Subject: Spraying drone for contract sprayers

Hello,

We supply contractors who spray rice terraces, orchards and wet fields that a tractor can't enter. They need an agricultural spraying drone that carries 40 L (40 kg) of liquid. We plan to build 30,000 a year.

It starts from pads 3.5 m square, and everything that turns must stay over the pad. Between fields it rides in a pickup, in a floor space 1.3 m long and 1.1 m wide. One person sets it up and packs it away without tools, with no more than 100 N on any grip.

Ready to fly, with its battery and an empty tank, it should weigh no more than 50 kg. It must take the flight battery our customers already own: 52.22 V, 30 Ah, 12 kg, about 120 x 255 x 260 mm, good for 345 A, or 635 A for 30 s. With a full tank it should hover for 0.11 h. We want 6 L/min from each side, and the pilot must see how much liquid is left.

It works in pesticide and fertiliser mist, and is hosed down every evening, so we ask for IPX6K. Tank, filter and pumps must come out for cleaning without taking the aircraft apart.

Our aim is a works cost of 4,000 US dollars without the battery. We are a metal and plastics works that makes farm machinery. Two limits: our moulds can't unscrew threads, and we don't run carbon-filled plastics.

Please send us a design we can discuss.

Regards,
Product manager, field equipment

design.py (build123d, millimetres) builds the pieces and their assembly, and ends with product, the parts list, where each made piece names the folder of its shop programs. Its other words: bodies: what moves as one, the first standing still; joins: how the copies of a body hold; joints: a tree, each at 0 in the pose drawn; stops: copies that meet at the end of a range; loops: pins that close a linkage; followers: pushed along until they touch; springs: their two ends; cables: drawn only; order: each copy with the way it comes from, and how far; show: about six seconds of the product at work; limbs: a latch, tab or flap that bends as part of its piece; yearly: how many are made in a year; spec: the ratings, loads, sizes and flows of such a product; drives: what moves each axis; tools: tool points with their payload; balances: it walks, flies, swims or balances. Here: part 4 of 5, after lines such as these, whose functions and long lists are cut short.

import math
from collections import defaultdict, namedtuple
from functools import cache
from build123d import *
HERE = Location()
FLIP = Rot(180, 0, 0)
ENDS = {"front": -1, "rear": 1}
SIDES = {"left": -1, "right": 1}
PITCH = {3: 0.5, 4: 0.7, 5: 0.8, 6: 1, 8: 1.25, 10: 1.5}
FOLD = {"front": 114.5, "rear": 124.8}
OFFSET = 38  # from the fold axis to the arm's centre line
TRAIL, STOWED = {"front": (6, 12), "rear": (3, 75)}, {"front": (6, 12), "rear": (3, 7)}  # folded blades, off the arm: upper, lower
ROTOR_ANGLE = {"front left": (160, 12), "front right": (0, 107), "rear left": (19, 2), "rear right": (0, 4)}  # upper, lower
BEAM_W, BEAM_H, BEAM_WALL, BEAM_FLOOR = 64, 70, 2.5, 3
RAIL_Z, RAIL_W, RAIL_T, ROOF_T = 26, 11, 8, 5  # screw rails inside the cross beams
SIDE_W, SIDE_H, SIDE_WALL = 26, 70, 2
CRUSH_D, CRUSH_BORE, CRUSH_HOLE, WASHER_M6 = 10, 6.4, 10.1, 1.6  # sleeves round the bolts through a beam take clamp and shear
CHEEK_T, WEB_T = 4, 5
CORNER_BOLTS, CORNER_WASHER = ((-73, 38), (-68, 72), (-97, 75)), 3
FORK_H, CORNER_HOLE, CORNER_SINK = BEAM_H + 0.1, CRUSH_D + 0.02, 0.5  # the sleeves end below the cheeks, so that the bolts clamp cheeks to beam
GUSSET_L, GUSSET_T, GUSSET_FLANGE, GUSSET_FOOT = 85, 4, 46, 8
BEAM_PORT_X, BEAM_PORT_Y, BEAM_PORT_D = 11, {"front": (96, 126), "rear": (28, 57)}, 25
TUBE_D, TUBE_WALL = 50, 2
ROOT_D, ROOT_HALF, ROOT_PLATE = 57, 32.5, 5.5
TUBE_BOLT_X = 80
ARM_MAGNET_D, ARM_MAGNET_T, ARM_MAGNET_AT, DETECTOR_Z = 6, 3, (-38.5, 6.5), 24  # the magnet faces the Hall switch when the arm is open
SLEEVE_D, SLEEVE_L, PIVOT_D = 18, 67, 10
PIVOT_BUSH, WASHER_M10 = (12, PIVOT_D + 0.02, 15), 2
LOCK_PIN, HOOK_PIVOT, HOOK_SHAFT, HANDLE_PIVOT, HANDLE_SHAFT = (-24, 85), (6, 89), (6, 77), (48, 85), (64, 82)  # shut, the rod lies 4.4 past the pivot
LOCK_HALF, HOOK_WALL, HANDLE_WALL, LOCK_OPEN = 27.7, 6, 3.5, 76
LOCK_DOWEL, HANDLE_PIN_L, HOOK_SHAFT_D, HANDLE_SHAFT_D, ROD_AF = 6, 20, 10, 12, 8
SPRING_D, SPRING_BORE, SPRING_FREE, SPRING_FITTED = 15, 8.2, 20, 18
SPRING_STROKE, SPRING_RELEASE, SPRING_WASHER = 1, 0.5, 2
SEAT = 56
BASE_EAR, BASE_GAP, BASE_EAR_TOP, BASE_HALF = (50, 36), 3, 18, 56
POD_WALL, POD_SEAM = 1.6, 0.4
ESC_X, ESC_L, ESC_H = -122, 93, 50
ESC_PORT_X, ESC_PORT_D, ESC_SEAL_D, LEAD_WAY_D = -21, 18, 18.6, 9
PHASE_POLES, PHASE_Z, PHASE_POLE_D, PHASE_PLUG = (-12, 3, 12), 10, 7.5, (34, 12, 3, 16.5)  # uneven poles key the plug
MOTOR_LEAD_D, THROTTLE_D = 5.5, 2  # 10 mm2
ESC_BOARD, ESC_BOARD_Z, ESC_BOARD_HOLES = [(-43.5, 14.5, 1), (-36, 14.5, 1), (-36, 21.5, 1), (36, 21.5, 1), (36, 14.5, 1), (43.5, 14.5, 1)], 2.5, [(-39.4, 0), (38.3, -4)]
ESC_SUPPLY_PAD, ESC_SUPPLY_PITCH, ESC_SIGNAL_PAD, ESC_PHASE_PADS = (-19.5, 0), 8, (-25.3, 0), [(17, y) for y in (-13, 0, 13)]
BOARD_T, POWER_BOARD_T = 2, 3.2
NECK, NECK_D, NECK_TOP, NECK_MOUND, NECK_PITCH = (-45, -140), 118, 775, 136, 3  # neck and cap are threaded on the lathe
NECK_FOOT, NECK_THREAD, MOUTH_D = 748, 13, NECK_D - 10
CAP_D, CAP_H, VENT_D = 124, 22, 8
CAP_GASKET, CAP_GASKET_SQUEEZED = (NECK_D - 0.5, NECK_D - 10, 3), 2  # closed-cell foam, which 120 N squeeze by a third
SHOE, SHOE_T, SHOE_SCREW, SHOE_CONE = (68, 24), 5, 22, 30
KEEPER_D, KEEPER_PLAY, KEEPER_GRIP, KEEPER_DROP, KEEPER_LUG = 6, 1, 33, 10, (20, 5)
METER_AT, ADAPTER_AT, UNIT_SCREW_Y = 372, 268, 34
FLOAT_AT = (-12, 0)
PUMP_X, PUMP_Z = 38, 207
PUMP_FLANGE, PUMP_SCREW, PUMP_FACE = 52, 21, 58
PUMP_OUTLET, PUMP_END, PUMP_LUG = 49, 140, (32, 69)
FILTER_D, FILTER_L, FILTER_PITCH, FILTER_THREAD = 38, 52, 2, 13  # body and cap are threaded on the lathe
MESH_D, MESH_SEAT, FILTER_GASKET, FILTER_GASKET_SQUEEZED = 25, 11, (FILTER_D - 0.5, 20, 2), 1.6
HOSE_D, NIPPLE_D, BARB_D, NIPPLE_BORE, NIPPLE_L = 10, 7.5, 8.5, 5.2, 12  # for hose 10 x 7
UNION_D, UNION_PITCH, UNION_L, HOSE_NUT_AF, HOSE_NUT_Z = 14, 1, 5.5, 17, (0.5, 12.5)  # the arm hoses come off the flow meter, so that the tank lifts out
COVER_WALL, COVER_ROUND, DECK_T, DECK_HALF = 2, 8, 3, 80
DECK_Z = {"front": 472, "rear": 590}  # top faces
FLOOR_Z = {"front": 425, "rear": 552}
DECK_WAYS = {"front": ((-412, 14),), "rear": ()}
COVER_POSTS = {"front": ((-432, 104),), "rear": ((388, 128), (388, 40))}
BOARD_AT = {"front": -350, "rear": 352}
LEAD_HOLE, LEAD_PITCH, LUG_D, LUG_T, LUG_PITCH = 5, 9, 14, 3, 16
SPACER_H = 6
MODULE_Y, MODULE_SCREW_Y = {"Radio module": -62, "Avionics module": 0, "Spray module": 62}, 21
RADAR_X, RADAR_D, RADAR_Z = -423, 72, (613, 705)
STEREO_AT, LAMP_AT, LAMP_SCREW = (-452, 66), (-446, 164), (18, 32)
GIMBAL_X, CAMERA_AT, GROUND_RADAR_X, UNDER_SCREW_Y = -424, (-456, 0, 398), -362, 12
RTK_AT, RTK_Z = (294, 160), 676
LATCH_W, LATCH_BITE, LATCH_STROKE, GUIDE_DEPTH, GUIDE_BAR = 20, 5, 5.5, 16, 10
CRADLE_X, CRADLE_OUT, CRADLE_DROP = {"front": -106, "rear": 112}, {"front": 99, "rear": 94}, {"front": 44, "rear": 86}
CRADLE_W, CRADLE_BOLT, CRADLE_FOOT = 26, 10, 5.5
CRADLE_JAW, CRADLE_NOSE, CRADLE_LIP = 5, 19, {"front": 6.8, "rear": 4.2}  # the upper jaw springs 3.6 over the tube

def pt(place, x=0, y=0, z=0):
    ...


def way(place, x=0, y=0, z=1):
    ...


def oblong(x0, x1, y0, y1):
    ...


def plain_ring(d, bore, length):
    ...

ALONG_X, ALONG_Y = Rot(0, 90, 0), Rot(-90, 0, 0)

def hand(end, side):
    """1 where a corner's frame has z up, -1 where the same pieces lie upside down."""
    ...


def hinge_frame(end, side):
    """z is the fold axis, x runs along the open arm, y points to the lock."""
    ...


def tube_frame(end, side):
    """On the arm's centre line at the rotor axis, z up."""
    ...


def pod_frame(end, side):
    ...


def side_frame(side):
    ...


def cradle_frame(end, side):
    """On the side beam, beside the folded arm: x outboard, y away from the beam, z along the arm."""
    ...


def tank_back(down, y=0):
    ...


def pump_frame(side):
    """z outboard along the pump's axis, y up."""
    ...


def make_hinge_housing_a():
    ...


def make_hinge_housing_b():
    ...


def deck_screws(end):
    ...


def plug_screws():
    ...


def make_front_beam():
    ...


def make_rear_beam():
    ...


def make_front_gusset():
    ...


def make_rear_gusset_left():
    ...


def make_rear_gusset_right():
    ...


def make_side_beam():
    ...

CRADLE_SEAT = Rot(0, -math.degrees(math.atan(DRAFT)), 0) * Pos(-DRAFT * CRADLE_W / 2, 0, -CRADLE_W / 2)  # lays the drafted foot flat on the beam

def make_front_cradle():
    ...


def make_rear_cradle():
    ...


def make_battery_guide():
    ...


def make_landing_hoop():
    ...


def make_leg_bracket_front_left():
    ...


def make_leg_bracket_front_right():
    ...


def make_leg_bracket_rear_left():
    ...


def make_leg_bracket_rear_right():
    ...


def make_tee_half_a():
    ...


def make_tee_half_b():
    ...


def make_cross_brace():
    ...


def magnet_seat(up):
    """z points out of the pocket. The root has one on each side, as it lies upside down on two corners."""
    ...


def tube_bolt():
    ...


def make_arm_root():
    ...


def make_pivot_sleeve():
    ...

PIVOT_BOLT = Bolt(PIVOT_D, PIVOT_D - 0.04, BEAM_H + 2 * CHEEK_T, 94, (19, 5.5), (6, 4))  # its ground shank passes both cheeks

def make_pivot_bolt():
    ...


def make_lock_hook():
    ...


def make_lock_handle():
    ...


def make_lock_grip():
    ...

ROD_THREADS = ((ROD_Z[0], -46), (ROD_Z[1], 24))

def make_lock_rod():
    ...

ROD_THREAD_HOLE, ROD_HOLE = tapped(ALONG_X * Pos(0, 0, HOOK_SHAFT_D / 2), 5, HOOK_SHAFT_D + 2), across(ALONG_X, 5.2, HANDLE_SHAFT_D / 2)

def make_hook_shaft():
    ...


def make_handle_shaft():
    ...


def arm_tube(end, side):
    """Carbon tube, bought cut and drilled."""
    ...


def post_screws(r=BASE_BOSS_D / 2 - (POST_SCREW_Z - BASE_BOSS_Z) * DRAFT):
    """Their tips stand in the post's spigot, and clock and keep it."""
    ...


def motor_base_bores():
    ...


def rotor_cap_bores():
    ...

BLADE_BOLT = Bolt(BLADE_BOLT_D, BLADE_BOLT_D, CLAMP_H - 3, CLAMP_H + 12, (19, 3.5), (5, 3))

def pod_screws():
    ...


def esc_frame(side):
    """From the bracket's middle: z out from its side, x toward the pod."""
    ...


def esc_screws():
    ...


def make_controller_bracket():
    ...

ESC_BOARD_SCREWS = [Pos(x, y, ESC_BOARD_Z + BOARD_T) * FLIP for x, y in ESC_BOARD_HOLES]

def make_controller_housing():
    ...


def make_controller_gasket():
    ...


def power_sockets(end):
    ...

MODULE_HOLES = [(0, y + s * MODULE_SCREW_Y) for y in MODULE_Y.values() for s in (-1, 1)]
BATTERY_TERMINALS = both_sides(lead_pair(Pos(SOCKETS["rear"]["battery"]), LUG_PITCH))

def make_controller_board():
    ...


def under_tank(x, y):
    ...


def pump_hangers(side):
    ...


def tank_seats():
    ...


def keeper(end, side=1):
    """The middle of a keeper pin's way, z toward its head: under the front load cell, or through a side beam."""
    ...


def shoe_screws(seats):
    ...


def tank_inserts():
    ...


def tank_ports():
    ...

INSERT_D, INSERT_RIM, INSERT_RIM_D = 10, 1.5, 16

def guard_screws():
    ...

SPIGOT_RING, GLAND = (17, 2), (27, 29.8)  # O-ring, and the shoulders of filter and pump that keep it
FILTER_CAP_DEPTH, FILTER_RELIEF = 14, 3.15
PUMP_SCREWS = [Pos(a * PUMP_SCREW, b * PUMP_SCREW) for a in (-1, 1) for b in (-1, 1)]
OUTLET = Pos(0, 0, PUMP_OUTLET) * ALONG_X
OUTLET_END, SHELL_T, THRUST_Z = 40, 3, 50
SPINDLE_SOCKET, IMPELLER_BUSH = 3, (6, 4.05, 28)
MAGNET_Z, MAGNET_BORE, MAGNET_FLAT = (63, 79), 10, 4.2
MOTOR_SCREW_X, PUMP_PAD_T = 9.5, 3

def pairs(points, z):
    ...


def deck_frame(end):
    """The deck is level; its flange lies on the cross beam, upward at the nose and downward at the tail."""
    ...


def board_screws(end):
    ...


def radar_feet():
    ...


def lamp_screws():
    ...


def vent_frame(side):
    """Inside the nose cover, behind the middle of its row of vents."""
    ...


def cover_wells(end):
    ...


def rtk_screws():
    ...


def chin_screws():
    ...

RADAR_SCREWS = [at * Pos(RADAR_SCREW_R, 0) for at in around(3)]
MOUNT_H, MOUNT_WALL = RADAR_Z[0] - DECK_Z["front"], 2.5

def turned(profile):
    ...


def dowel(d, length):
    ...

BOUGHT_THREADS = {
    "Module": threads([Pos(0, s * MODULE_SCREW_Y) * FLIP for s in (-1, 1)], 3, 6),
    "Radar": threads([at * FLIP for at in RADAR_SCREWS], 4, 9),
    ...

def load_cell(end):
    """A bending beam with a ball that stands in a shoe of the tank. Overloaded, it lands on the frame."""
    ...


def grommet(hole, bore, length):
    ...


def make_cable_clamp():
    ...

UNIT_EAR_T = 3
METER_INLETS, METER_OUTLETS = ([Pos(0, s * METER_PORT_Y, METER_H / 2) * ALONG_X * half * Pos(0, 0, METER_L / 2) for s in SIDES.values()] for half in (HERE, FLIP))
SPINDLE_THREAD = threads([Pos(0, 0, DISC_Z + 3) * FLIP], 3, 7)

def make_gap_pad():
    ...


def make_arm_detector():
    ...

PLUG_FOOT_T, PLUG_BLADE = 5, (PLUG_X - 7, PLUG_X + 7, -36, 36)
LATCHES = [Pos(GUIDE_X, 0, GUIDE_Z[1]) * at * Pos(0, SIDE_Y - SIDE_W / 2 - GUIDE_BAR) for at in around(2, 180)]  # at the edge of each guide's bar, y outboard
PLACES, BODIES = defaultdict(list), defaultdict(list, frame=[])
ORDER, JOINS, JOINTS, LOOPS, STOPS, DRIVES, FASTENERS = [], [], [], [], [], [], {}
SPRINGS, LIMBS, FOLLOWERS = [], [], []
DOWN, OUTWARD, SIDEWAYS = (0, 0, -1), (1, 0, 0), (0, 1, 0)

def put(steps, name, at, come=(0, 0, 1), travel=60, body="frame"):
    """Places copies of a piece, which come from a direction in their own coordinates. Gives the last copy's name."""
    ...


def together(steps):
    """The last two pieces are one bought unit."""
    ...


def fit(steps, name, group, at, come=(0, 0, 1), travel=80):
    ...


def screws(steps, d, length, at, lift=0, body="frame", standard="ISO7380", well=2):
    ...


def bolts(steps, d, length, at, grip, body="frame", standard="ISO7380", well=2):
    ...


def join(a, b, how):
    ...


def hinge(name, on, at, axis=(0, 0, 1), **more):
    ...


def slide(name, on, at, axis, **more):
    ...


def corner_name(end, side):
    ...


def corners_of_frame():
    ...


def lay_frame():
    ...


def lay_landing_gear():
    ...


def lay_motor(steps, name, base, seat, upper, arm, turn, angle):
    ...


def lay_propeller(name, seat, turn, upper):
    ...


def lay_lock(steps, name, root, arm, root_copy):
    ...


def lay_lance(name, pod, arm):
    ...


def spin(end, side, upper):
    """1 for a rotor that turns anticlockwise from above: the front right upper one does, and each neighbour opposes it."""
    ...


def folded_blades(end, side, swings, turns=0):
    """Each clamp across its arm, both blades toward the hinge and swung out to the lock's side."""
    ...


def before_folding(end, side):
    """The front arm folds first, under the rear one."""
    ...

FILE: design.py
def lay_arm(end, side, name, number):
    root, tube, pod, arm, steps = hinge_frame(end, side), tube_frame(end, side), pod_frame(end, side), name + " arm", []
    upright = HERE if hand(end, side) > 0 else FLIP
    root_copy = put(steps, "Arm root", root, body=arm)
    join(put(steps, "Arm magnet", root * magnet_seat(hand(end, side)) * Pos(0, 0, -ARM_MAGNET_T), travel=10, body=arm), root_copy, "glue")
    sleeve = join(put(steps, "Pivot sleeve", root, DOWN, 70, arm), root_copy, "press")
    for half in (HERE, FLIP):
        join(put(steps, "Pivot bush", root * half * Pos(0, 0, SLEEVE_L / 2 - PIVOT_BUSH[2]), travel=20, body=arm), sleeve, "press")
    tube_copy = join(put(steps, "Arm tube " + (name if end == "front" else end), tube, OUTWARD, 80, arm), root_copy, "glue")
    bolts(steps, 5, 65, root * tube_bolt() * upright * Pos(0, 0, ROOT_D / 2), ROOT_D, arm, "ISO4762")
    grip = lay_lock(steps, name, root, arm, root_copy)
    bracket = tube * Pos(ESC_X, 0)
    carrier = join(put(steps, "Controller bracket", bracket, OUTWARD, 240, arm), tube_copy, "glue")
    for word, s in SIDES.items():
        esc, group = bracket * esc_frame(s), []
        case = put(group, "Controller housing", esc, body=arm)
        socket = join(put(group, "Phase socket", esc, OUTWARD, 6, arm), case, "press")
        put(group, "Controller board", esc * Pos(0, 0, ESC_BOARD_Z), DOWN, 20, arm)
        screws(group, 3, 8, [esc * at for at in ESC_BOARD_SCREWS], BOARD_T, arm)
        join(put(steps, "Gap pad", esc * Pos(ESC_PHASE_PADS[1]), travel=10, body=arm), carrier, "glue")  # self-adhesive
        join(put(steps, "Controller gasket", esc, travel=20, body=arm), carrier, "glue")
        join(put(steps, "Port seal", esc, travel=10, body=arm), carrier, "press")
        fit(steps, f"{name} {word} controller", group, esc, travel=30)
        screws(steps, 3, 8, [esc * at for at in esc_screws()], body=arm)
        join(put(steps, "Phase plug", esc, OUTWARD, 10, arm), socket, "press")
    halves = [(f"{name} {level}", base, base * Pos(0, 0, SEAT), level == "upper") for level, base in (("upper", pod), ("lower", pod * Rot(0, 180, 0)))]
    turned_by = [Rot(0, 0, angle) for angle in ROTOR_ANGLE[name]]
    for half, angle in zip(halves, turned_by):
        join(lay_motor(steps, *half, arm, hand(end, side), angle), tube_copy, "clamp")
    for _, base, _, _ in halves:
        screws(steps, 5, 30, [base * Pos(BASE_EAR[0], s * BASE_EAR[1]) for s in (-1, 1)], BASE_EAR_TOP, arm, "ISO4762")
    post = put(steps, "Motor post", halves[1][1], travel=170, body=arm)
    screws(steps, 4, 6, [halves[1][1] * at for at in post_screws()], body=arm)
    for half in (pod, pod * FLIP):
        put(steps, "Pod cover", half, SIDEWAYS, 90, arm)
        screws(steps, 4, 8, [half * at for at in pod_screws()], POD_WALL, arm)
    fit(ORDER, name, steps, root, OUTWARD, 130)
    plate = put(ORDER, "Friction plate", [root * half * Pos(0, 0, SLEEVE_L / 2) for half in (HERE, FLIP)], (0, -1, 0), 35)
    top = BEAM_H / 2 + CHEEK_T
    put(ORDER, "Pivot bolt", root * upright * Pos(0, 0, top), travel=PIVOT_BOLT.length + 2)
    put(ORDER, "Washer M10", root * upright * FLIP * Pos(0, 0, top), travel=18)
    put(ORDER, "Nut M10", root * upright * FLIP * Pos(0, 0, top + WASHER_M10), travel=15)
    housing = f"Hinge housing {'A' if hand(end, side) > 0 else 'B'}-{(number + 1) // 2}"
    join(put(ORDER, "Lock pin", root * Pos(LOCK_PIN) * upright * Pos(0, 0, -40), travel=85), housing, "press")
    hinge(arm, "frame", root, DOWN, range=[0, FOLD[end]], after=before_folding(end, side), holds_by=[plate, sleeve])
    cradle, jaw, x = f"{end.title()} cradle-{2 - number % 2}", cradle_frame(end, side) * CRADLE_SEAT, CRADLE_OUT[end]
    LIMBS.append({"name": name + " cradle jaw", "of": cradle, "box": [[x - 40, 6, -1], [x + 30, 40, CRADLE_W + 1]],
                  "at": pt(jaw, x - (TUBE_D + CRADLE_JAW) / 2 - 1, 6, CRADLE_W / 2), "axis": way(jaw), "range": [0, 5]})
    FOLLOWERS.append({"joint": name + " cradle jaw", "between": [name + " cradle jaw", tube_copy], "toward": -1})
    STOPS.extend([{"joint": arm, "at": 0, "between": [root_copy, housing]}, {"joint": arm, "at": FOLD[end], "between": [tube_copy, cradle]},
                  {"joint": name + " lock", "at": 0, "between": [grip, tube_copy]}])
    for (motor, _, seat, upper), angle in zip(halves, turned_by):
        lay_propeller(motor, seat * angle, spin(end, side, upper), upper)
    if end == "rear":
        lay_lance(name, pod, arm)
    else:
        join(put(ORDER, "Link antenna", pod, DOWN, body=arm), post, "press")


def lay_deck(end, word, board, t=POWER_BOARD_T):
    deck = put(ORDER, word + " deck", deck_frame(end), OUTWARD)
    for at in pairs(DECK_WAYS[end], DECK_Z[end]):
        join(put(ORDER, "Lead grommet", at, travel=6), deck, "press")
    screws(ORDER, 4, 10, deck_screws(end), DECK_T)
    put(ORDER, "Board spacer", board_screws(end), travel=20)
    steps, top = [], Pos(BOARD_AT[end], 0, DECK_Z[end] + SPACER_H)
    copy = put(steps, board, top)
    places = [top * Pos(0, 0, t) * at for at in power_sockets(end)]
    sockets = {join(put(steps, "Power socket", at, travel=6), copy, "solder"): at for at in places}
    if end == "front":
        for module, y in MODULE_Y.items():
            put(steps, module, top * Pos(0, y, t))
        screws(steps, 3, 8, [top * Pos(p) * FLIP for p in MODULE_HOLES])
    else:
        put(steps, "Ring terminal", [top * Pos(*p, t) for p in BATTERY_TERMINALS])
        bolts(steps, 6, 16, [top * Pos(p) * FLIP for p in BATTERY_TERMINALS], t + LUG_T)
    fit(ORDER, board.lower(), steps, HERE)
    screws(ORDER, 3, 12, board_screws(end), SPACER_H + t)
    for socket, at in sockets.items():
        join(put(ORDER, "Power plug", at, travel=10), socket, "press")


def lay_covers(end, word):
    upper, lower = [], []
    shell, posts = put(upper, word + " cover", HERE), [at * FLIP for at in pairs(COVER_POSTS[end], DECK_Z[end])]
    for at in posts:
        join(put(upper, "Cover insert", at, travel=8), shell, "press")  # melted in
    put(lower, word + " tray", HERE)
    if end == "rear":
        put(upper, "RTK antenna", pairs([RTK_AT], RTK_Z))
        screws(upper, 3, 8, [at * FLIP for at in rtk_screws()], COVER_WALL)
    else:
        for side in SIDES.values():
            join(put(upper, "Vent membrane", vent_frame(side), travel=6), shell, "glue")  # self-adhesive
        gimbal = put(lower, "Camera gimbal", Pos(GIMBAL_X, 0, FLOOR_Z[end]), DOWN)
        camera = put(lower, "Pilot camera", Pos(CAMERA_AT), body=hinge("camera tilt", "frame", Pos(CAMERA_AT), SIDEWAYS, range=[-90, 30]))
        together(lower)
        DRIVES.append({"joint": "camera tilt", "by": [gimbal, camera], "rated": 0.03, "peak": 0.08, "speed": 90})
        put(lower, "Ground radar", Pos(GROUND_RADAR_X, 0, FLOOR_Z[end]), DOWN)
        screws(lower, 3, 8, chin_screws(), COVER_WALL)
    fit(ORDER, word.lower() + " top", upper, HERE, travel=260)
    screws(ORDER, 5, 8, posts, DECK_T)
    ORDER.extend([{"group": end + " tray", "steps": lower}, {"put": [f"@{end} tray"], "path": [(0, 0, -70 if end == "front" else -16), (ENDS[end] * 120, 0, 0)]}])
    screws(ORDER, 3, 6, cover_wells(end), COVER_WALL)


def lay_electronics():
    lay_deck("rear", "Tail", "Power board")
    put(ORDER, "Battery plug", HERE)
    put(ORDER, "Plug bush", plug_screws(), travel=8)
    screws(ORDER, 4, 12, plug_screws(), PLUG_FOOT_T + 1)
    lay_covers("rear", "Tail")
    lay_deck("front", "Nose", "Cable board")
    radar, deck = [], DECK_Z["front"]
    put(radar, "Radar mount", Pos(RADAR_X, 0, deck))
    put(radar, "Radar", Pos(RADAR_X, 0, RADAR_Z[0]))
    screws(radar, 4, 10, [Pos(RADAR_X, 0, RADAR_Z[0]) * at * FLIP for at in RADAR_SCREWS], MOUNT_WALL)
    fit(ORDER, "radar", radar, HERE)
    put(ORDER, "Stereo camera", pairs([STEREO_AT], deck))
    for word, at in zip(SIDES, pairs([LAMP_AT], deck)):
        put(ORDER, "Spotlight " + word, at)
    screws(ORDER, 3, 6, radar_feet() + pairs([STEREO_AT], deck) + lamp_screws(), UNIT_EAR_T)
    lay_covers("front", "Nose")


def lay_pump(steps, word, side, filter_body):
    at, pump, wheel, drive = pump_frame(side), [], [], []
    rotor = hinge(word + " pump", "frame", at * Pos(0, 0, 80))
    shell = put(pump, "Pump shell", at)
    join(put(pump, "Pump spindle", at * Pos(0, 0, THRUST_Z - SPINDLE_SOCKET), DOWN), shell, "press")
    impeller = put(wheel, "Impeller", at, body=rotor)
    join(put(wheel, "Impeller bush", at * Pos(0, 0, THRUST_Z + 1.1), body=rotor), impeller, "press")
    inner = join(put(wheel, "Inner magnet", at, body=rotor), impeller, "press")
    fit(pump, word + " impeller", wheel, at, DOWN)
    put(pump, "Thrust washer", at * Pos(0, 0, THRUST_Z), DOWN)
    put(pump, "Pump seal", at * Pos(0, 0, PUMP_FACE - 0.8), DOWN)
    casing = put(pump, "Pump casing", at * Rot(0, 0, 90 + 90 * side), DOWN)
    put(pump, "Hose clamp", at * Rot(0, 0, 90 + 90 * side) * OUTLET * Pos(0, 0, OUTLET_END), travel=12)
    seal = join(put(pump, "Spigot seal", at * Pos(0, 0, sum(GLAND) / 2), DOWN, 10), casing, "press")
    put(drive, "Pump housing", at)
    stator = put(drive, "Pump stator", at, DOWN, 90)
    bell = put(drive, "Pump rotor", at, body=rotor)
    together(drive)
    screws(drive, 3, 6, [at * Pos(x, 0, PUMP_END) for x in (-MOTOR_SCREW_X, MOTOR_SCREW_X)])
    outer = join(put(drive, "Outer magnet", at * Pos(0, 0, MAGNET_Z[0]), DOWN, body=rotor), bell, "press")
    join(inner, outer, "magnet")  # the field carries the torque across the shell; both turn as one body
    fit(pump, word + " pump drive", drive, at)
    bolts(pump, 3, 14, [at * p * Pos(0, 0, PUMP_FACE + SHELL_T + 3) for p in PUMP_SCREWS], SHELL_T + 7)
    fit(steps, word + " pump unit", pump, at, travel=30)
    join(seal, filter_body, "press")
    DRIVES.append({"joint": rotor, "by": [stator, bell], "rated": 0.12, "peak": 0.3, "speed": 60000})


def lay_tank():
    steps, plumbing, centre = [], [], Pos(PUMP_X, 0, PUMP_Z)
    tank = put(steps, "Tank", HERE)
    join(put(steps, "Filler neck", Pos(*NECK, NECK_FOOT)), tank, "weld")  # hot-plate weld
    for at in tank_inserts():
        join(put(steps, "Weld boss", at, travel=15), tank, "weld")
    shoes = [put(steps, name, at, travel=10) for name, at in zip(("Tank fork", "Tank shoe", "Tank shoe"), tank_seats())]
    screws(steps, 4, 10, shoe_screws(tank_seats()), SHOE_T)
    outlet, gauge = (join(put(steps, "Tank grommet", at, travel=14), tank, "press") for at in tank_ports())
    join(put(steps, "Level gauge", under_tank(*FLOAT_AT), travel=55), gauge, "press")
    body = join(put(plumbing, "Filter body", centre), outlet, "press")
    shut = FILTER_L + FILTER_GASKET_SQUEEZED
    for name, x in (("Filter mesh", MESH_SEAT), ("Filter gasket", shut - FILTER_GASKET[2]), ("Filter cap", shut)):
        put(plumbing, name, centre * ALONG_X * Pos(0, 0, x))
    for word, side in SIDES.items():
        lay_pump(plumbing, word, side, body)
    fit(steps, "pumps", plumbing, HERE, DOWN, 30)
    screws(steps, 4, 10, pump_hangers(-1) + pump_hangers(1), INSERT_RIM + PUMP_PAD_T)
    for name, x in (("Flow meter", METER_AT), ("Spray adapter", ADAPTER_AT)):
        put(steps, name, tank_back(x) * Pos(0, 0, INSERT_RIM))
        screws(steps, 4, 10, [tank_back(x, s * UNIT_SCREW_Y) for s in (-1, 1)], INSERT_RIM + UNIT_EAR_T)
    meter = tank_back(METER_AT) * Pos(0, 0, INSERT_RIM)
    put(steps, "Hose clamp", [meter * at * Pos(0, 0, NIPPLE_L) for at in METER_INLETS], travel=12)
    put(steps, "Hose nut", [meter * at for at in METER_OUTLETS], travel=14)
    put(steps, "Splash guard", HERE, OUTWARD, 140)
    screws(steps, 4, 8, guard_screws(), COVER_WALL)
    put(steps, "Cap gasket", Pos(*NECK, NECK_TOP))
    cap = put(steps, "Filler cap", Pos(*NECK, NECK_TOP + CAP_GASKET_SQUEEZED) * Rot(0, 0, 15))
    join(put(steps, "Cap vent", Pos(*NECK, NECK_TOP + CAP_GASKET_SQUEEZED)), cap, "press")
    ORDER.extend([{"group": "tank", "steps": steps}, {"put": ["@tank"], "path": [way(side_frame(1)) * 10, (0, 0, 560)]}])
    for shoe, cell in zip(shoes, ("Load cell front-1", "Load cell rear-1", "Load cell rear-2")):
        join(shoe, cell, "rests")
    join(put(ORDER, "Keeper pin", keeper("front", -1) * Pos(0, 0, KEEPER_GRIP / 2), travel=40), shoes[0], "snap")
    for number, side in enumerate(SIDES.values(), 1):
        join(put(ORDER, "Keeper pin", keeper("rear", side) * Pos(0, 0, KEEPER_GRIP - SIDE_W / 2), travel=40), f"Side beam-{number}", "snap")


def lay_battery():
    battery = put(ORDER, "Battery", HERE, travel=320)
    for word, at in zip(SIDES, LATCHES):
        joint = slide(word + " battery latch", "frame", at, (0, -1, 0), range=[0, LATCH_STROKE])
        latch = put(ORDER, "Battery latch", at, body=joint)
        together(ORDER)
        STOPS.extend({"joint": joint, "at": stop, "between": [latch, battery]} for stop in (0, LATCH_STROKE))


lay_frame()
lay_landing_gear()
for count, corner in enumerate(corners_of_frame(), 1):
    lay_arm(*corner, count)
lay_electronics()
lay_tank()
lay_battery()


# Electrics and hoses
# 52.22 V (58.8 full): battery (its switch, fuse and management board cut all drives) > plug > a pair of 35 mm2 leads for each side > ring terminals > power board.
#   Rear arm leads, and feeds > cable board > front arm leads: 2 x 16 mm2 on keyed plugs, 65 A in hover, 155 A with both motors at their rating.
#   Crimped splices in each arm > 10 mm2 tails > two controller boards (77 A rated, held to 100 A and 2,200 rpm, tripped at 120 A) > phase plug > 3 x 10 mm2 > sensorless motor.
#   Throttle cables > controller boards, which answer with speed, current and temperature.
#   Atomizer cables, fused 6.3 A > atomizer motors. Spray cable, fused 7 A > adapter > pump motors, flow meter and level gauge.
# 12 V, 2 x 3.5 A: converters on the power board > pilot cables > cable board. Either feeds the modules, through diodes;
#   radars, camera with its tilt motor, and spotlights have fuses of their own.
# 5 V, 2 x 0.1 A: regulators on the power board > pilot cables > arm detectors and load cells. Stereo cameras and antennas plug into their modules.
# Liquid: tank > filter > two pumps > flow meter > arm hoses > drip valves > discs. Each hose end has a barb and an ear clamp, or a nut at the meter's outlets;
#   the arm hoses bow out before the hinge, with 40 of slack for the fold.
RUBBER, RED, PINK = "black rubber", "#a8231c plastic", "#c9558e plastic"
BOTH, LEFT, RIGHT = (-1, 1), (-1,), (1,)
ROUTES = {  # diameter, finish, sides, and the way on the right side: in the frame, from the arm's root, the level of its waves, from its pod
    "battery plus": (11, RED, BOTH, {"frame": [(277, 18, 643), (309, 20, 632), (339.9, 24, 612.9)]}),
    "battery minus": (11, RUBBER, BOTH, {"frame": [(277, 6, 643), (309, 7, 632), (339.9, 8, 612.9)]}),
    "pump hose": (10, PINK, BOTH, {"frame": [(66.5, 49, 207), (78, 49, 207), (108.5, 34, 227), (111, 28.5, 236.5), (105, 15, 275.8), (105.4, 15, 287.3)]}),
    "arm hose": (10, PINK, BOTH, {"frame": [(107.8, 15, 353.5), (108, 15.3, 360.5), (107, 39, 385), (105.5, 53.5, 388), (103, 76, 388.5), (110.5, 129, 459), (124, 144.5, 477.5),
        (137, 190.5, 498.5), (140, 220, 535), (174, 232, 582)], "end": "rear", "root": [(-32, 1, -1), (-11, 27, -3), (36, 34, -5.5), (80, 28.5, -14), (140, 37, -17),
        (300, 38, -16.5), (468, 38, -17.5)], "pod": [(-195, -2, 23.5), (-77.5, 4.5, 20.5), (-18.5, 8, 8.5), (0, 2, -21), (1.5, 0.5, -55.5), (1.5, 1, -179.5), (4, -1.5, -240),
        (-42.5, -1, -295.5), (-47.5, -1, -319.5), (-48, 0, -346), (-48, 0, -357.5)]}),
    "rear arm plus": (7.5, RED, BOTH, {"frame": [(368.2, 64.5, 611.2), (360.5, 64, 613.5), (311, 52.5, 630.5), (284, 57, 615.5), (278, 83, 594.5), (279.5, 89.5, 590.5)],
        "end": "rear", "root": [(-48, 45.5, -4.5), (8.5, 55, -3.5)], "wave": -3.9, "pod": [(-257.5, -5.5, 18), (-225, 0, 17.5)]}),
    "rear arm minus": (7.5, RUBBER, BOTH, {"frame": [(368.2, 73.5, 611.2), (360.5, 73, 613), (314.5, 61, 625.5), (295.5, 59.5, 615.5), (279, 88.5, 582), (279, 97, 580)],
        "end": "rear", "root": [(-55.5, 47, 3), (11.5, 56, 4)], "wave": 3.9, "pod": [(-257.5, -5.5, 9), (-225, 0, 6)]}),
    "rear throttles": (3.5, RUBBER, BOTH, {"frame": [(336, 55.5, 603), (333, 50, 618), (315, 47, 628), (299, 54, 615), (288, 77, 579), (273, 112, 574)], "end": "rear",
        "root": [(-45, 52, 9.6), (15, 53, 9.6)], "wave": 9.6, "pod": [(-250, -4, 1), (-190, 0, -3)]}),
    "front arm plus": (7.5, RED, BOTH, {"frame": [(-335.7, 93.2, 493.2), (-315, 96, 487.5), (-300, 108, 482), (-293, 131, 479)], "end": "front", "root": [(-40.5, 46, 6.5),
        (13.5, 55.5, 3.5)], "wave": 3.9, "pod": [(-251, 7.5, 18.5), (-225, 0, 17.5)]}),
    "front arm minus": (7.5, RUBBER, BOTH, {"frame": [(-335.7, 102.2, 493.2), (-328, 101.5, 491), (-297.5, 117, 472), (-285.5, 141.5, 475)], "end": "front",
        "root": [(-40, 43.5, -0.5), (15, 51.5, -3.5)], "wave": -3.9, "pod": [(-250.5, 8.5, 9.5), (-225, 0, 6)]}),
    "front throttles": (3.5, RUBBER, BOTH, {"frame": [(-330.5, 45.4, 485.2), (-327, 57.5, 493.5), (-324.5, 70, 491), (-322, 87.5, 478.5), (-303.5, 111.5, 467), (-297, 136, 454.5)],
        "end": "front", "root": [(-47, 51, -6.5), (15.5, 53, -9.5)], "wave": -9.6, "pod": [(-250, 6, 1), (-190, 0, -3)]}),
    "feed plus": (7.5, RED, BOTH, {"frame": [(368.2, 37.5, 611.2), (352, 37, 615), (323, 31.5, 625), (286.5, 21.5, 613.5), (252, 68, 590), (253.5, 75.5, 589),
        (269.5, 132.5, 592.5), (266, 139.5, 592.5), (225, 159, 586), (191, 164, 549), (149, 161, 543), (97, 163.5, 535.5), (-0.5, 163, 517.5), (-99, 164, 503), (-168, 163, 490.5),
        (-227, 155.5, 475), (-245, 155.5, 478), (-286.5, 144, 493), (-302, 139, 489), (-309.5, 136, 487.5), (-355, 115.5, 493), (-360, 103.8, 493.2)]}),
    "feed minus": (7.5, RUBBER, BOTH, {"frame": [(368.2, 46.5, 611.2), (358.5, 46, 613.5), (318, 38, 626.5), (285, 27.5, 607), (248.5, 71, 572.5), (251, 78.5, 571),
        (264.5, 137, 577.5), (260, 143.5, 579.5), (222.5, 154, 579.5), (198, 153.5, 559.5), (158, 157, 534.5), (98, 155.5, 534.5), (0, 156.5, 522), (-99.5, 156.5, 503.5),
        (-166, 155, 484.5), (-226, 153, 466), (-247.5, 152.5, 470.5), (-282, 152, 467.5), (-308.5, 137, 477.5), (-337.5, 124.5, 483), (-348.5, 111, 491), (-351, 103.8, 493.2)]}),
    "pilot": (4.5, RUBBER, BOTH, {"frame": [(359, 55.5, 603), (351, 51, 623), (314.5, 41.5, 632), (295, 36.5, 617.5), (263.5, 67, 577.5), (250.5, 105.5, 584), (245.5, 137.5, 583),
        (221, 147.5, 577.5), (196, 148.5, 542), (154, 151, 539), (94.5, 150, 537), (-91, 151, 503.5), (-195.5, 148.5, 483), (-228, 149.5, 472.5), (-253, 146, 475),
        (-269, 134.5, 465.5), (-298, 116.5, 458.5), (-305, 99.5, 469), (-315, 91, 482.5), (-325.5, 82, 487.5), (-329, 75, 487.5), (-330.5, 67, 485.2)]}),
    "tail link": (2.5, RUBBER, BOTH, {"frame": [(347, 55.5, 603), (348, 54, 614), (351, 51, 623)]}),
    "nose link": (2.5, RUBBER, BOTH, {"frame": [(-330.5, 55.7, 485.2), (-330, 65, 491), (-329.5, 75, 487.5)]}),
    "atomizer": (3.5, RUBBER, BOTH, {"frame": [(360, 82, 603), (350, 81.5, 621), (310, 72, 636), (293, 66, 615), (288, 83.5, 598.5), (276, 113, 594)], "end": "rear",
        "root": [(-45, 52, -9.5), (15, 53, -9.5)], "wave": -9.6, "pod": [(-255, -8.5, 24), (-228, -11, 26), (-198.5, -11, 27), (-128.5, -9, 22.5), (-59, -8.5, 18.5),
        (-26, -11.5, 18.5), (0, -13, 8), (-4.5, -2.5, -33.5), (-5, -1.5, -54), (-4.5, -2, -187), (-8.5, 6.5, -253), (-11.5, 6.5, -278.5), (-51.5, 6.5, -298), (-78, 0, -328),
        (-90, 0, -350)]}),
    "RTK antenna": (2.5, RUBBER, BOTH, {"frame": [(294, 160, 676), (294, 151.5, 664), (294.5, 110, 652), (296.5, 46, 646.5), (283, 31, 617), (259.5, 66, 601.5), (253, 110, 597),
        (247, 140.5, 592), (234.5, 148, 596), (194, 147.5, 555), (96.5, 148, 531.5), (-103, 147.5, 507), (-191.5, 148.5, 505), (-228, 149, 499), (-246, 147, 484),
        (-258.5, 141.5, 483), (-266.5, 128, 487), (-283.5, 119.5, 492), (-300, 104, 491), (-321.5, 90.5, 494.5), (-339, 77, 509), (-350.5, 40.5, 513), (-350, 20, 504.2)]}),
    "left link antenna": (2.5, RUBBER, LEFT, {"frame": [(-350, 72, 504.2), (-345, 78, 505.5), (-335.5, 87, 503), (-317.5, 96, 493), (-298, 115, 490.5), (-294, 140.5, 486)],
        "end": "front", "root": [(-45, 52, 9.6), (15, 53, 9.6)], "wave": 9.6, "pod": [(-248, 8, 25), (-188, 0.5, 27.5), (-49.5, 0, 18), (-14, 0, 6), (1, 0, -26), (0.5, 0, -80),
        (0, 0, -185)]}),
    "right link antenna": (2.5, RUBBER, RIGHT, {"frame": [(-342, -47, 504.2), (-342.5, -35.5, 510), (-345.5, 59.5, 511), (-337.5, 87, 503), (-318, 97, 493), (-297.5, 115, 491),
        (-292.5, 140, 486)], "end": "front", "root": [(-45, 52, 9.6), (15, 53, 9.6)], "wave": 9.6, "pod": [(-248, 8, 25), (-188, 0.5, 27.5), (-50, -0.5, 18), (-14, 0, 6),
        (1, 0, -26), (0.5, 0, -80), (0, 0, -185)]}),
    "rear detector": (2.5, RUBBER, BOTH, {"frame": [(239.2, 191, 618), (231, 191.5, 622), (219, 180.5, 631.5), (241.5, 144.5, 641.5), (299.5, 134, 645), (334, 94, 625),
        (342, 84, 603)]}),
    "front detector": (2.5, RUBBER, BOTH, {"frame": [(-237.2, 189.5, 498.4), (-232, 190, 504.5), (-227.5, 182, 524.5), (-261.5, 148, 528.5), (-300.5, 70.5, 533.5),
        (-325.5, 39, 521), (-330.5, 35.1, 485.2)]}),
    "rear load cell": (3, RUBBER, BOTH, {"frame": [(-10.2, 157, 555.9), (-45.5, 157.5, 549), (-203.5, 155, 523.5), (-249.5, 119.5, 518), (-290, 51.5, 526.5), (-324, 27, 518.5),
        (-330.5, 23.8, 485.2)]}),
    "front load cell": (3, RUBBER, RIGHT, {"frame": [(-298.3, 0, 521.3), (-315, -5.5, 521.5), (-329, -10, 511), (-330.5, -11.4, 485.2)]}),
    "spray": (6, RUBBER, RIGHT, {"frame": [(-330.5, 9.5, 485.2), (-329.5, 11, 505), (-312, 21.5, 525), (-297, 25, 525), (-275, 24, 518), (-245.5, 27, 517), (-223.5, 60.5, 504.5),
        (-200, 105, 470.5), (-120, 136.5, 457.5), (0, 138.5, 468), (59.5, 136.5, 470.5), (97, 126, 468), (106, 93, 454.5), (108.5, 58.5, 434.5), (108, 27, 424)]}),
    "tank bus": (2, RUBBER, RIGHT, {"frame": [(-330.5, -1, 485.2), (-330, 2, 496), (-329.5, 11, 505)]}),
    "spotlight": (3, RUBBER, BOTH, {"frame": [(-430, 160, 488), (-415, 146.5, 491.5), (-393, 101, 499.5), (-376.5, 82, 492), (-369.5, 76, 485.2)]}),
    "radar": (5, RUBBER, RIGHT, {"frame": [(-423, 0, 613), (-420, 0, 560), (-398, 0, 517.5), (-380, 0, 497.5), (-369.5, 0, 485.2)]}),
    "ground radar": (3, RUBBER, RIGHT, {"frame": [(-362, 0, 425), (-373.5, 3.5, 436), (-402.5, 11, 453), (-413.5, 14, 470), (-401.5, 15.5, 497), (-379.5, 16, 494.5),
        (-369.5, 16, 485.2)]}),
    "camera": (3, RUBBER, LEFT, {"frame": [(-424, 0, 425), (-419.5, 6.5, 446.5), (-413, 13, 470.5), (-400, 15.5, 494), (-380, 16, 494), (-369.5, 16, 485.2)]}),
    "stereo camera": (2.5, RUBBER, BOTH, {"frame": [(-457, 66, 492), (-420.5, 63, 494.5), (-385, 42, 496.5), (-365, 23, 493)]}),
    "pump motor": (4, RUBBER, BOTH, {"frame": [(38, 137.5, 219), (47, 150, 219), (66.5, 154, 219), (93.5, 115.5, 220), (107, 71, 233.5), (104.5, 55.5, 300.5), (98.5, 48.5, 371.5),
        (104, 22, 407)]}),
    "flow meter": (3, RUBBER, RIGHT, {"frame": [(107, 0, 347.7), (106.5, 0, 380), (105.5, 0, 407)]}),
    "level gauge": (2.5, RUBBER, RIGHT, {"frame": [(-12, 0, 231), (-4, 7.5, 228), (15.5, 19.5, 227.5), (59.5, 24, 228.5), (92, 29.5, 235), (100.5, 38.5, 262.5), (100, 45.5, 320),
        (101, 15, 390.5), (103, 10, 407)]}),
}
POD_LEADS = {
    "upper plus": (MOTOR_LEAD_D, RED, [(-225, -2.8, 17.5), (-190, -5, 16), (-158.5, -3.5, 13), (-143.5, -15.5, 11.5), (-141.1, -29.5, 11.4)]),
    "upper minus": (MOTOR_LEAD_D, RUBBER, [(-225, -2.8, 6), (-189.5, -6.5, 5), (-158.5, -5, 3.5), (-144.5, -16, 3.5), (-141.5, -29.5, 3.4)]),
    "upper throttle": (THROTTLE_D, RUBBER, [(-190, -1, -3), (-170, -12.5, 1), (-156.5, -16, 6), (-147.1, -29.5, 7.7)]),
    "upper phase U": (MOTOR_LEAD_D, RUBBER, [(-67.1, -34.6, 20.4), (-62, -27, 29), (-48, -16, 41.5), (-41, -11.5, 57), (-41.6, -12, 66.5)]),
    "upper phase V": (MOTOR_LEAD_D, RUBBER, [(-66, -40, 20.4), (-60, -31.5, 34), (-55.5, -26.5, 38.5), (-41.5, -17, 57.5), (-40.5, -17.4, 66.5)]),
    "upper phase W": (MOTOR_LEAD_D, RUBBER, [(-61.9, -36.3, 20.4), (-55, -30, 29), (-42.5, -19, 43.5), (-36.5, -14.5, 57), (-36.4, -13.7, 66.5)]),
    "lower plus": (MOTOR_LEAD_D, RED, [(-225, 2.8, 17.5), (-190, 2.5, 10), (-158.5, 4, 3.5), (-144.5, 15.5, 3.5), (-141.5, 29.5, 3.4)]),
    "lower minus": (MOTOR_LEAD_D, RUBBER, [(-225, 2.8, 6), (-190.5, 8, 10), (-158.5, 5, 11.5), (-146, 13, 11.5), (-141.1, 29.5, 11.4)]),
    "lower throttle": (THROTTLE_D, RUBBER, [(-190, 1, -3), (-170.5, 12, 1.5), (-160.5, 15.5, 4), (-147.1, 29.5, 7.7)]),
    "lower phase U": (MOTOR_LEAD_D, RUBBER, [(-68.9, 34.6, -13.5), (-62, 26, -28), (-48.5, 16.5, -40.5), (-41, 11.5, -56.5), (-41.6, 12, -66.5)]),
    "lower phase V": (MOTOR_LEAD_D, RUBBER, [(-67.8, 40, -13.5), (-61, 31.5, -31), (-57, 27, -36), (-41, 17, -58.5), (-40.5, 17.4, -66.5)]),
    "lower phase W": (MOTOR_LEAD_D, RUBBER, [(-63.7, 36.3, -13.5), (-55, 29.5, -29), (-42, 18.5, -43.5), (-36.5, 14.5, -57), (-36.4, 13.7, -66.5)]),
}
PHASE_TAILS = [[(x, y, ESC_BOARD_Z + BOARD_T + 2), (x + 11, (y + pole) / 2, PHASE_Z + 0.5), (ESC_L / 2 - 3, pole, PHASE_Z)] for (x, y), pole in zip(ESC_PHASE_PADS, PHASE_POLES)]


def cable(d, finish, stops):
    """Through (body, point, direction) stops. Where one has no direction, it runs along the circle through that point and its neighbours."""
    points = [stop[1] for stop in stops]
    spans = [b - a for a, b in zip(points, points[1:])]
    ways = [(a / a.length ** 2 + b / b.length ** 2).normalized() for a, b in zip(spans, spans[1:])]
    first, last = (span * (2 * span.dot(near) / span.length ** 2) - near for span, near in ((spans[0], ways[0]), (spans[-1], ways[-1])))
    return {"d": d, "finish": finish, "through": [[*stop, along][:3] for stop, along in zip(stops, [first, *ways, last])]}


WAVE_STEP, WAVE_HIGH, WAVES = 32.5, 18, 3


def slack(z):
    """Points and directions of the flat, heat-set waves of an arm's loom. They hold 75 of slack, give 50 as the arm folds, and draw it back."""
    slope = math.degrees(2 * math.atan(WAVE_HIGH / WAVE_STEP))
    wave = [(WAVE_HIGH, 0), (0, -slope), (-WAVE_HIGH, 0), (0, slope)]
    places = [Pos(TUBE_BOLT_X + k * WAVE_STEP, OFFSET + y, z) * Rot(0, 0, turn) for k, (y, turn) in enumerate(wave * WAVES + wave[:1])]
    return [(at.position, way(at, 1, 0, 0)) for at in places]


def routed(side, frame=(), end="front", root=(), wave=None, pod=()):
    arm, at = corner_name(end, side) + " arm", hinge_frame(end, 1)
    stops = [*[("frame", Vector(p)) for p in frame], *[(arm, pt(at, *p)) for p in root], *[(arm, pt(at, *p), way(at, *along)) for p, along in (slack(wave) if wave else [])],
             *[(arm, pt(pod_frame(end, 1), *p)) for p in pod]]
    return [(body, *[Vector(v.X, side * v.Y, v.Z) for v in vectors]) for body, *vectors in stops]


CABLES = [cable(d, finish, routed(side, **legs)) for d, finish, sides, legs in ROUTES.values() for side in sides]
CABLES += [cable(d, finish, [(name + " arm", pt(pod_frame(end, side), *p)) for p in points]) for end, side, name in corners_of_frame() for d, finish, points in POD_LEADS.values()]
CABLES += [cable(MOTOR_LEAD_D, RUBBER, [(name + " arm", pt(tube_frame(end, side) * Pos(ESC_X, 0) * esc_frame(s), *p)) for p in tail])
           for end, side, name in corners_of_frame() for s in BOTH for tail in PHASE_TAILS]



def for_all(pose, ends=ENDS):
    return {joint: value for end, side, name in corners_of_frame() if end in ends for joint, value in pose(end, side, name).items()}


def lock_moves(poses, folded):
    return [{"move": for_all(lambda end, side, name: {name + " lock": angle, name + " lock spring": squeeze, name + " arm": folded * FOLD[end]}), "seconds": 0.2}
            for angle, squeeze in poses]


SHOW_TURNS, LOCK_POSES = 1440, [(0, 0), (12, SPRING_STROKE), (45, SPRING_STROKE), (LOCK_OPEN, -SPRING_RELEASE)]
SHOW = [{"move": {drive["joint"]: -70 if drive["joint"] == "camera tilt" else SHOW_TURNS for drive in DRIVES}, "seconds": 3.5, "steady": True},
        {"move": for_all(lambda end, side, name: {**folded_blades(end, side, TRAIL[end], SHOW_TURNS), "camera tilt": 0}), "seconds": 1},
        *lock_moves(LOCK_POSES[1:], False),
        *[{"move": for_all(lambda end, side, name: {name + " arm": FOLD[end]}, [pair]), "seconds": 1} for pair in ENDS],
        {"move": for_all(lambda end, side, name: folded_blades(end, side, STOWED[end], SHOW_TURNS)), "seconds": 0.4},
        *lock_moves(LOCK_POSES[-2::-1], True)]


MADE = [  # material, finish, pieces
    ("aluminium 6061-T6", "#24262a anodised aluminium", ["Front beam", "Rear beam", "Side beam", "Hinge housing A", "Hinge housing B", "Front gusset", "Rear gusset left", "Rear gusset right", "Cross brace", "Motor post"]),
    ("aluminium 6061-T6", "anodised aluminium", ["Pivot sleeve"]),
    ("aluminium 6061-T6", "#1b1c1f paint", ["Landing hoop"]),
    ("aluminium 6063-T6", "#4a4d50 anodised aluminium", ["Controller bracket"]),
    ("aluminium 5052-H32", "#24262a anodised aluminium", ["Nose deck", "Tail deck"]),
    ("aluminium A380", "#222428 paint", ["Leg bracket front left", "Leg bracket front right", "Leg bracket rear left", "Leg bracket rear right", "Arm root", "Lock hook", "Lock handle", "Motor base", "Stator carrier", "Rotor cap", "Tank shoe", "Tank fork"]),
    ("aluminium A380", "#3c3f43 paint", ["Blade clamp", "Controller housing"]),
    ("stainless steel 303", "stainless steel", ["Lock rod", "Motor shaft"]),
    ("stainless steel 420", "stainless steel", ["Hook shaft", "Handle shaft"]),
    ("bolt steel 23MnB4", "zinc steel", ["Blade bolt", "Pivot bolt"]),
    ("acetal (POM)", "black plastic", ["Friction plate", "Blade washer"]),
    ("PPS-GF40", "#3f4348 plastic", ["Blade CW", "Blade CCW"]),
    ("PA6-GF30", "#1d1f22 plastic", ["Front cradle", "Rear cradle", "Battery guide", "Tee half A", "Tee half B", "Fan cover", "Lance shell", "Lance back", "Lance collar", "Pump housing"]),
    ("PA6", "#25282c plastic", ["Pod cover"]),
    ("TPE", "#25282c plastic", ["Hub cap"]),
    ("PP-GF30", "#1d1f22 plastic", ["Filter body", "Filter cap", "Pump casing", "Pump shell", "Impeller", "Lower disc", "Upper disc"]),
    ("PP", "#26272a plastic", ["Filler cap"]),
    ("HDPE", "#e4e4e2 plastic", ["Tank", "Filler neck"]),
    ("PC-ABS", "#8b929b plastic", ["Nose cover", "Nose tray", "Tail cover", "Tail tray"]),
    ("PC-ABS", "#4b5058 plastic", ["Splash guard", "Radar mount"]),
    ("FR4", "#1f5c3a plastic", ["Controller board", "Cable board", "Power board"]),
    ("rubber EPDM", "black rubber", ["Lock grip", "Filter gasket"]),
    ("foam", "black rubber", ["Cap gasket", "Controller gasket"]),  # closed-cell EPDM
]


def bought(name, grams, finish="black plastic", material="PA6", bores=()):
    listed = [{"male": False, "d": b.d, "pitch": PITCH[b.d], "from": b.at.position, "to": pt(b.at, 0, 0, -b.thread)} for b in bores]
    return {"bought": name, "grams": grams, "finish": finish, "material": material, **({"threads": listed} if listed else {})}


MOTOR = "frameless outrunner motor 100 x 33, 48 rpm/V, 52 V 4000 W"
PUMP_MOTOR = "brushless pump motor 3536, 52 V 120 W"
ATOMIZER_MOTOR = "sealed brushless atomizer motor with driver, 52 V 220 W"
CAMERA = "gimbal servo motor with 12 MP pilot camera, 12 V 4 W"
BATTERY = "lithium flight battery 14S 52.22 V 30 Ah with management board, fuse, thermistor, power switch and two sprung latches"
BLACK_METAL, ALUMINIUM, STEEL, STAINLESS = "#222428 paint", "aluminium 6061-T6", "mild steel S235", "stainless steel 304"
BOUGHT = {
    **{name: {"bought": standard, "material": STAINLESS} for name, standard in FASTENERS.items()},  # with threadlocker in tapped holes
    **{f"Arm tube {name}": bought(f"carbon tube 50 x 2, cut and drilled, {name}", 370, "#26292d plastic", "carbon fibre") for name in ("front left", "front right", "rear")},
    **{f"Load cell {end}": bought(f"beam load cell 50 kg with hardened steel ball stud, {end}", 40, "aluminium", ALUMINIUM) for end in ENDS},
    **{f"Spotlight {word}": bought(f"LED spotlight 12 V 10 W, {word}", 80, BLACK_METAL, ALUMINIUM) for word in SIDES},

    **{name: bought(f"sealed {name.lower()} 12 V 5 W, gasketed round its spring pins", 70, BLACK_METAL, ALUMINIUM, BOUGHT_THREADS["Module"]) for name in MODULE_Y},
    "Stator": bought(MOTOR, 860, "copper", STEEL),
    "Magnet bell": bought(MOTOR, 440, BLACK_METAL, STEEL),
    "Bearing outer ring": {"bought": "BEARING 6805"},
    "Bearing inner ring": {"bought": "BEARING 6805"},
    "Circlip": {**bought("circlip DIN 471 25 x 1.2", 2, "blackened steel", "spring steel"), "flexible": True},
    "Cover insert": {"bought": "INSERT M5x6"},
    "Washer M6": {"bought": "ISO7089 M6", "material": STAINLESS},
    "Washer M10": {"bought": "ISO7089 M10", "material": STAINLESS},
    "Nut M10": {"bought": "ISO10511 M10", "material": STAINLESS},
    "Heavy washer M6": bought("heavy washer DIN 7349 6.4 x 17 x 3", 4.6, "stainless steel", STAINLESS),
    "Pivot bush": bought("PTFE-lined wrapped bush 10 x 12 x 15", 4, "bronze", "phosphor bronze"),
    "Lock spring": bought(f"disc springs 15 x 8.2 x 0.8, ten nested pairs in series, free length {SPRING_FREE}, 690 N/mm", 16, "stainless steel", "stainless spring steel 301"),
    "Lock washer": bought("hardened washer DIN 7349 5.3 x 15 x 2", 2.4, "stainless steel", "stainless steel 420"),
    "Spring guide": bought("stainless spacer 8 x 5.2 x 17", 3.9, "stainless steel", STAINLESS),
    "Blade bush": bought("hard-anodised 7075 spacer 14 x 8.1 x 15", 4.3, "aluminium", "aluminium 7075-T6"),
    "Bearing spacer": bought("aluminium spacer 28 x 25.1 x 29", 9.5, "aluminium", ALUMINIUM),
    "Shaft shim": bought("shim washer 25 x 28.6 x 0.5", 0.6, "stainless steel", STAINLESS),
    "Motor dowel": bought("hollow dowel 7 x 5.3 x 3", 0.4, "stainless steel", STAINLESS),
    "Crush sleeve": bought("aluminium spacer 10 x 6.4 x 26", 3.3, "aluminium", ALUMINIUM),
    "Corner sleeve": bought("7075 aluminium spacer 10 x 6.4 x 77", 10, "aluminium", "aluminium 7075-T6"),
    "Loom grommet": bought("cable grommet 25 mm, 11 long", 1, "black rubber", "rubber EPDM"),
    "Port grommet": bought("cable grommet 25 mm, 5 long", 0.6, "black rubber", "rubber EPDM"),
    "Motor grommet": bought("cable grommet 13.5 mm", 0.2, "black rubber", "silicone"),
    "Cable clamp": bought("P-clip cable clamp 6 mm", 0.7),
    "Gap pad": bought("thermal gap pad 34 x 38 x 3", 11, "#8a8f96 plastic", "silicone"),
    "Lead grommet": bought("cable grommet 9 mm", 0.1, "black rubber", "rubber EPDM"),
    **{name: bought(f"grooved pin ISO 8741 {size}, hardened", grams, "stainless steel", "stainless steel 420")
       for name, size, grams in (("Stator key", "3 x 8", 0.4), ("Handle pin", "6 x 20", 4), ("Hook pin", "6 x 65", 14), ("Lock pin", "10 x 80", 48))},
    "Arm detector": bought("potted omnipolar Hall switch 5 V, 3.5 mT", 4),
    "Arm magnet": {"bought": f"MAGNET {ARM_MAGNET_D}x{ARM_MAGNET_T}"},
    "Link antenna": bought("rubber link antenna 2.4 and 5.8 GHz", 35, "black rubber", "rubber EPDM"),
    "Atomizer stator": bought(ATOMIZER_MOTOR, 130, BLACK_METAL, ALUMINIUM),
    "Atomizer spindle": bought(ATOMIZER_MOTOR, 10, "stainless steel", STAINLESS, SPINDLE_THREAD),
    "Drip valve": bought("anti-drip valve with feed elbow", 14, material="PP"),
    "Board spacer": bought("nylon spacer 6 x 3.2 x 6", 0.2),
    "Battery plug": bought("battery blade connector 60 V 400 A, 650 A for 30 s", 190, "#b8642a plastic"),
    "Plug bush": bought("flanged rubber bush 9 x 6 on a steel sleeve", 1, "black rubber", "rubber EPDM"),
    "Ring terminal": bought("ring terminal 35 mm2 M6, angled", 12, "tin", "copper"),
    "Power socket": bought("sealed keyed board socket, 2 poles, 60 V 160 A", 6, "#b8642a plastic"),
    "Power plug": bought("sealed keyed angled plug, 2 poles, 60 V 160 A", 6, "#b8642a plastic"),
    "Phase socket": bought("sealed keyed panel socket, 3 poles, 60 V 120 A", 7),
    "Phase plug": bought("sealed keyed angled plug, 3 poles, 60 V 120 A", 10),
    "Port seal": bought("three-hole cable grommet 18 mm", 1, "black rubber", "silicone"),
    "Vent membrane": bought("self-adhesive waterproof vent membrane 72 x 25", 0.3, material="PET"),
    "Battery": bought(BATTERY, 11960, "#3a3e45 plastic", "PC-ABS"),
    "Battery latch": bought(BATTERY, 20),
    "RTK antenna": bought("RTK GNSS antenna", 35, "#8b929b plastic", "PC", BOUGHT_THREADS["RTK antenna"]),
    "Radar": bought("360 degree phased-array radar 12 V 12 W", 420, "#7d8590 plastic", "PC", BOUGHT_THREADS["Radar"]),
    "Ground radar": bought("downward and backward radar 12 V 4 W", 140, bores=BOUGHT_THREADS["Chin"]),
    "Stereo camera": bought("stereo vision camera head 5 V 1 W", 18),
    "Camera gimbal": bought(CAMERA, 45, bores=BOUGHT_THREADS["Chin"]),
    "Pilot camera": bought(CAMERA, 40),
    "Weld boss": bought("HDPE spin-weld boss with blind stainless M4 insert", 2.5, "#e4e4e2 plastic", "HDPE", BOUGHT_THREADS["Insert"]),
    "Keeper pin": bought("ball-lock pin 6 x 33", 12, "stainless steel", STAINLESS),
    "Hose clamp": bought("ear hose clamp 10.5 x 6", 1.2, "stainless steel", STAINLESS),
    "Hose nut": bought("hose union nut M14 x 1 for hose 10 x 7", 1.5, material="PP"),
    "Tank grommet": bought("tank grommet 17 x 24", 3, "black rubber", "rubber FKM"),
    "Level gauge": bought("float level sensor 5 V", 14, material="PP"),
    "Filter mesh": bought("strainer element 25 x 41, 50 mesh", 6, "stainless steel", "stainless steel 316"),
    "Pump spindle": bought("ground alumina pump shaft 4 x 39", 1.9, "white plastic", "ceramic"),
    "Impeller bush": bought("carbon plain bearing bush 4 x 6 x 28", 0.8, material="carbon graphite"),
    "Thrust washer": bought("PTFE thrust washer 8 x 4.1 x 1", 0.1, "white plastic", "PTFE"),
    "Spigot seal": bought("O-ring 17 x 2 FKM", 0.4, "black rubber", "rubber FKM"),
    "Pump seal": bought("O-ring 41 x 2 FKM", 1, "black rubber", "rubber FKM"),
    "Inner magnet": bought("ring magnet of a 0.3 N m coupling, encapsulated", 24, material=STEEL),
    "Outer magnet": bought("steel cup magnet of a 0.3 N m coupling", 110, "zinc steel", STEEL),
    "Pump stator": bought(PUMP_MOTOR, 90, "copper", STEEL, BOUGHT_THREADS["Pump stator"]),
    "Pump rotor": bought(PUMP_MOTOR, 55, BLACK_METAL, STEEL),
    "Flow meter": bought("dual electromagnetic flow meter 12 V, 2 x 6 L/min", 150),
    "Spray adapter": bought("sealed spray adapter module with two pump drivers, 52 V 6 A", 45),
    "Cap vent": bought("snap-in tank breather valve 8 mm", 2, "black rubber", "rubber FKM"),
}
BOUGHT["Flow meter"]["threads"] = [{"male": True, "d": UNION_D, "pitch": UNION_PITCH, "from": pt(at, 0, 0, UNION_L), "to": at.position} for at in METER_OUTLETS]
BOUGHT["Hose nut"]["threads"] = [{"male": False, "d": UNION_D, "pitch": UNION_PITCH, "from": [0, 0, HOSE_NUT_Z[0]], "to": [0, 0, UNION_L + 1]}]
PIECES = {name: {"folder": name.lower().replace(" ", "_"), "material": material, "finish": finish} for material, finish, names in MADE for name in names}
for piece, bolt in (("Blade bolt", BLADE_BOLT), ("Pivot bolt", PIVOT_BOLT)):
    PIECES[piece]["threads"] = [{"male": True, "d": bolt.d, "pitch": PITCH[bolt.d], "from": [0, 0, -bolt.length], "to": [0, 0, -bolt.plain - 0.5]}]
PIECES["Blade washer"]["flexible"] = True
PIECES["Lock rod"]["threads"] = [{"male": True, "d": 5, "pitch": PITCH[5], "from": [0, 0, tip], "to": [0, 0, end]} for tip, end in ROD_THREADS]
PIECES["Filler neck"]["threads"] = [{"male": True, "d": NECK_D, "pitch": NECK_PITCH, "from": [0, 0, NECK_TOP - NECK_FOOT], "to": [0, 0, NECK_TOP - NECK_FOOT - CAP_H + 3]}]
PIECES["Filler cap"]["threads"] = [{"male": False, "d": NECK_D, "pitch": NECK_PITCH, "from": [0, 0, 3 - CAP_H], "to": [0, 0, 3 - CAP_H + NECK_THREAD]}]
PIECES["Filter body"]["threads"] = [{"male": True, "d": FILTER_D, "pitch": FILTER_PITCH, "from": [FILTER_L, 0, 0], "to": [FILTER_L - FILTER_THREAD, 0, 0]}]
PIECES["Filter cap"]["threads"] = [{"male": False, "d": FILTER_D, "pitch": FILTER_PITCH, "from": [0, 0, -FILTER_CAP_DEPTH], "to": [0, 0, -FILTER_RELIEF]}]
for piece, holes in (("Rotor cap", rotor_cap_bores()), ("Motor base", motor_base_bores()), ("Hook shaft", [ROD_THREAD_HOLE])):
    PIECES[piece]["threads"] = bought(piece, 0, bores=[b for b in holes if b.kind == "tap"])["threads"]


def copies(name, piece):
    return [place * piece for place in PLACES[name]]


if __name__ == "__main__":
    assembly = Compound(children=[
        *copies("Front beam", make_front_beam()),  # Front beam
        *copies("Port grommet", grommet(BEAM_PORT_D, BEAM_PORT_D - 1.4, ROOF_T - 0.2)),  # Port grommet
        *copies("Front gusset", make_front_gusset()),  # Front gusset
        *copies("Loom grommet", grommet(BEAM_PORT_D, BEAM_PORT_D - 1.4, GUSSET_FOOT + BEAM_WALL + 0.5)),  # Loom grommet
        *copies("Rear beam", make_rear_beam()),  # Rear beam
        *copies("Rear gusset left", make_rear_gusset_left()),  # Rear gusset left
        *copies("Rear gusset right", make_rear_gusset_right()),  # Rear gusset right
        *copies("Side beam", make_side_beam()),  # Side beam
        *copies("Crush sleeve", plain_ring(CRUSH_D, CRUSH_BORE, SIDE_W)),  # Crush sleeve
        *copies("Washer M6", plain_ring(12, 6.4, WASHER_M6)),  # Washer M6
        *copies("Heavy washer M6", plain_ring(17, 6.4, CORNER_WASHER)),  # Heavy washer M6
        *copies("Washer M10", plain_ring(20, 10.5, WASHER_M10)),  # Washer M10
        *copies("Battery guide", make_battery_guide()),  # Battery guide
        *copies("Front cradle", make_front_cradle()),  # Front cradle
        *copies("Rear cradle", make_rear_cradle()),  # Rear cradle
        *copies("Hinge housing B", make_hinge_housing_b()),  # Hinge housing B
        *copies("Arm detector", make_arm_detector()),  # Arm detector
        *copies("Corner sleeve", plain_ring(CRUSH_D, CRUSH_BORE, BEAM_H + 2 * (CHEEK_T - CORNER_SINK))),  # Corner sleeve
        *copies("Hinge housing A", make_hinge_housing_a()),  # Hinge housing A
        *copies("Load cell front", load_cell("front")),  # Load cell front
        *copies("Load cell rear", load_cell("rear")),  # Load cell rear
        *copies("Cable clamp", make_cable_clamp()),  # Cable clamp
        *copies("Landing hoop", make_landing_hoop()),  # Landing hoop
        *copies("Leg bracket front left", make_leg_bracket_front_left()),  # Leg bracket front left
        *copies("Leg bracket rear left", make_leg_bracket_rear_left()),  # Leg bracket rear left
        *copies("Leg bracket front right", make_leg_bracket_front_right()),  # Leg bracket front right
        *copies("Leg bracket rear right", make_leg_bracket_rear_right()),  # Leg bracket rear right
        *copies("Cross brace", make_cross_brace()),  # Cross brace
        *copies("Tee half A", make_tee_half_a()),  # Tee half A
        *copies("Tee half B", make_tee_half_b()),  # Tee half B
        *copies("Arm root", make_arm_root()),  # Arm root
        *copies("Arm magnet", turned(oblong(0, ARM_MAGNET_D / 2, 0, ARM_MAGNET_T))),  # Arm magnet
        *copies("Pivot sleeve", make_pivot_sleeve()),  # Pivot sleeve
        *copies("Pivot bush", plain_ring(*PIVOT_BUSH)),  # Pivot bush
        *copies("Pivot bolt", make_pivot_bolt()),  # Pivot bolt
        *copies("Arm tube front left", arm_tube("front", -1)),  # Arm tube front left
        *copies("Lock hook", make_lock_hook()),  # Lock hook
        *copies("Hook shaft", make_hook_shaft()),  # Hook shaft
        *copies("Lock rod", make_lock_rod()),  # Lock rod
        *copies("Lock handle", make_lock_handle()),  # Lock handle
        *copies("Handle shaft", make_handle_shaft()),  # Handle shaft
        *copies("Lock grip", make_lock_grip()),  # Lock grip
        *copies("Lock washer", plain_ring(SPRING_D, 5.3, SPRING_WASHER)),  # Lock washer
        *copies("Spring guide", plain_ring(SPRING_BORE - 0.2, 5.2, SPRING_FITTED - SPRING_STROKE)),  # Spring guide
        *copies("Lock spring", plain_ring(SPRING_D, SPRING_BORE, SPRING_FITTED)),  # Lock spring
        *copies("Hook pin", dowel(LOCK_DOWEL, 2 * ROOT_HALF)),  # Hook pin
        *copies("Handle pin", dowel(LOCK_DOWEL, HANDLE_PIN_L)),  # Handle pin
        *copies("Controller bracket", make_controller_bracket()),  # Controller bracket
        *copies("Controller housing", make_controller_housing()),  # Controller housing
        *copies("Lead grommet", grommet(LEAD_WAY_D, LEAD_WAY_D - 1, 2.4)),  # Lead grommet
        *copies("Controller board", make_controller_board()),  # Controller board
        *copies("Gap pad", make_gap_pad()),  # Gap pad
        *copies("Controller gasket", make_controller_gasket()),  # Controller gasket
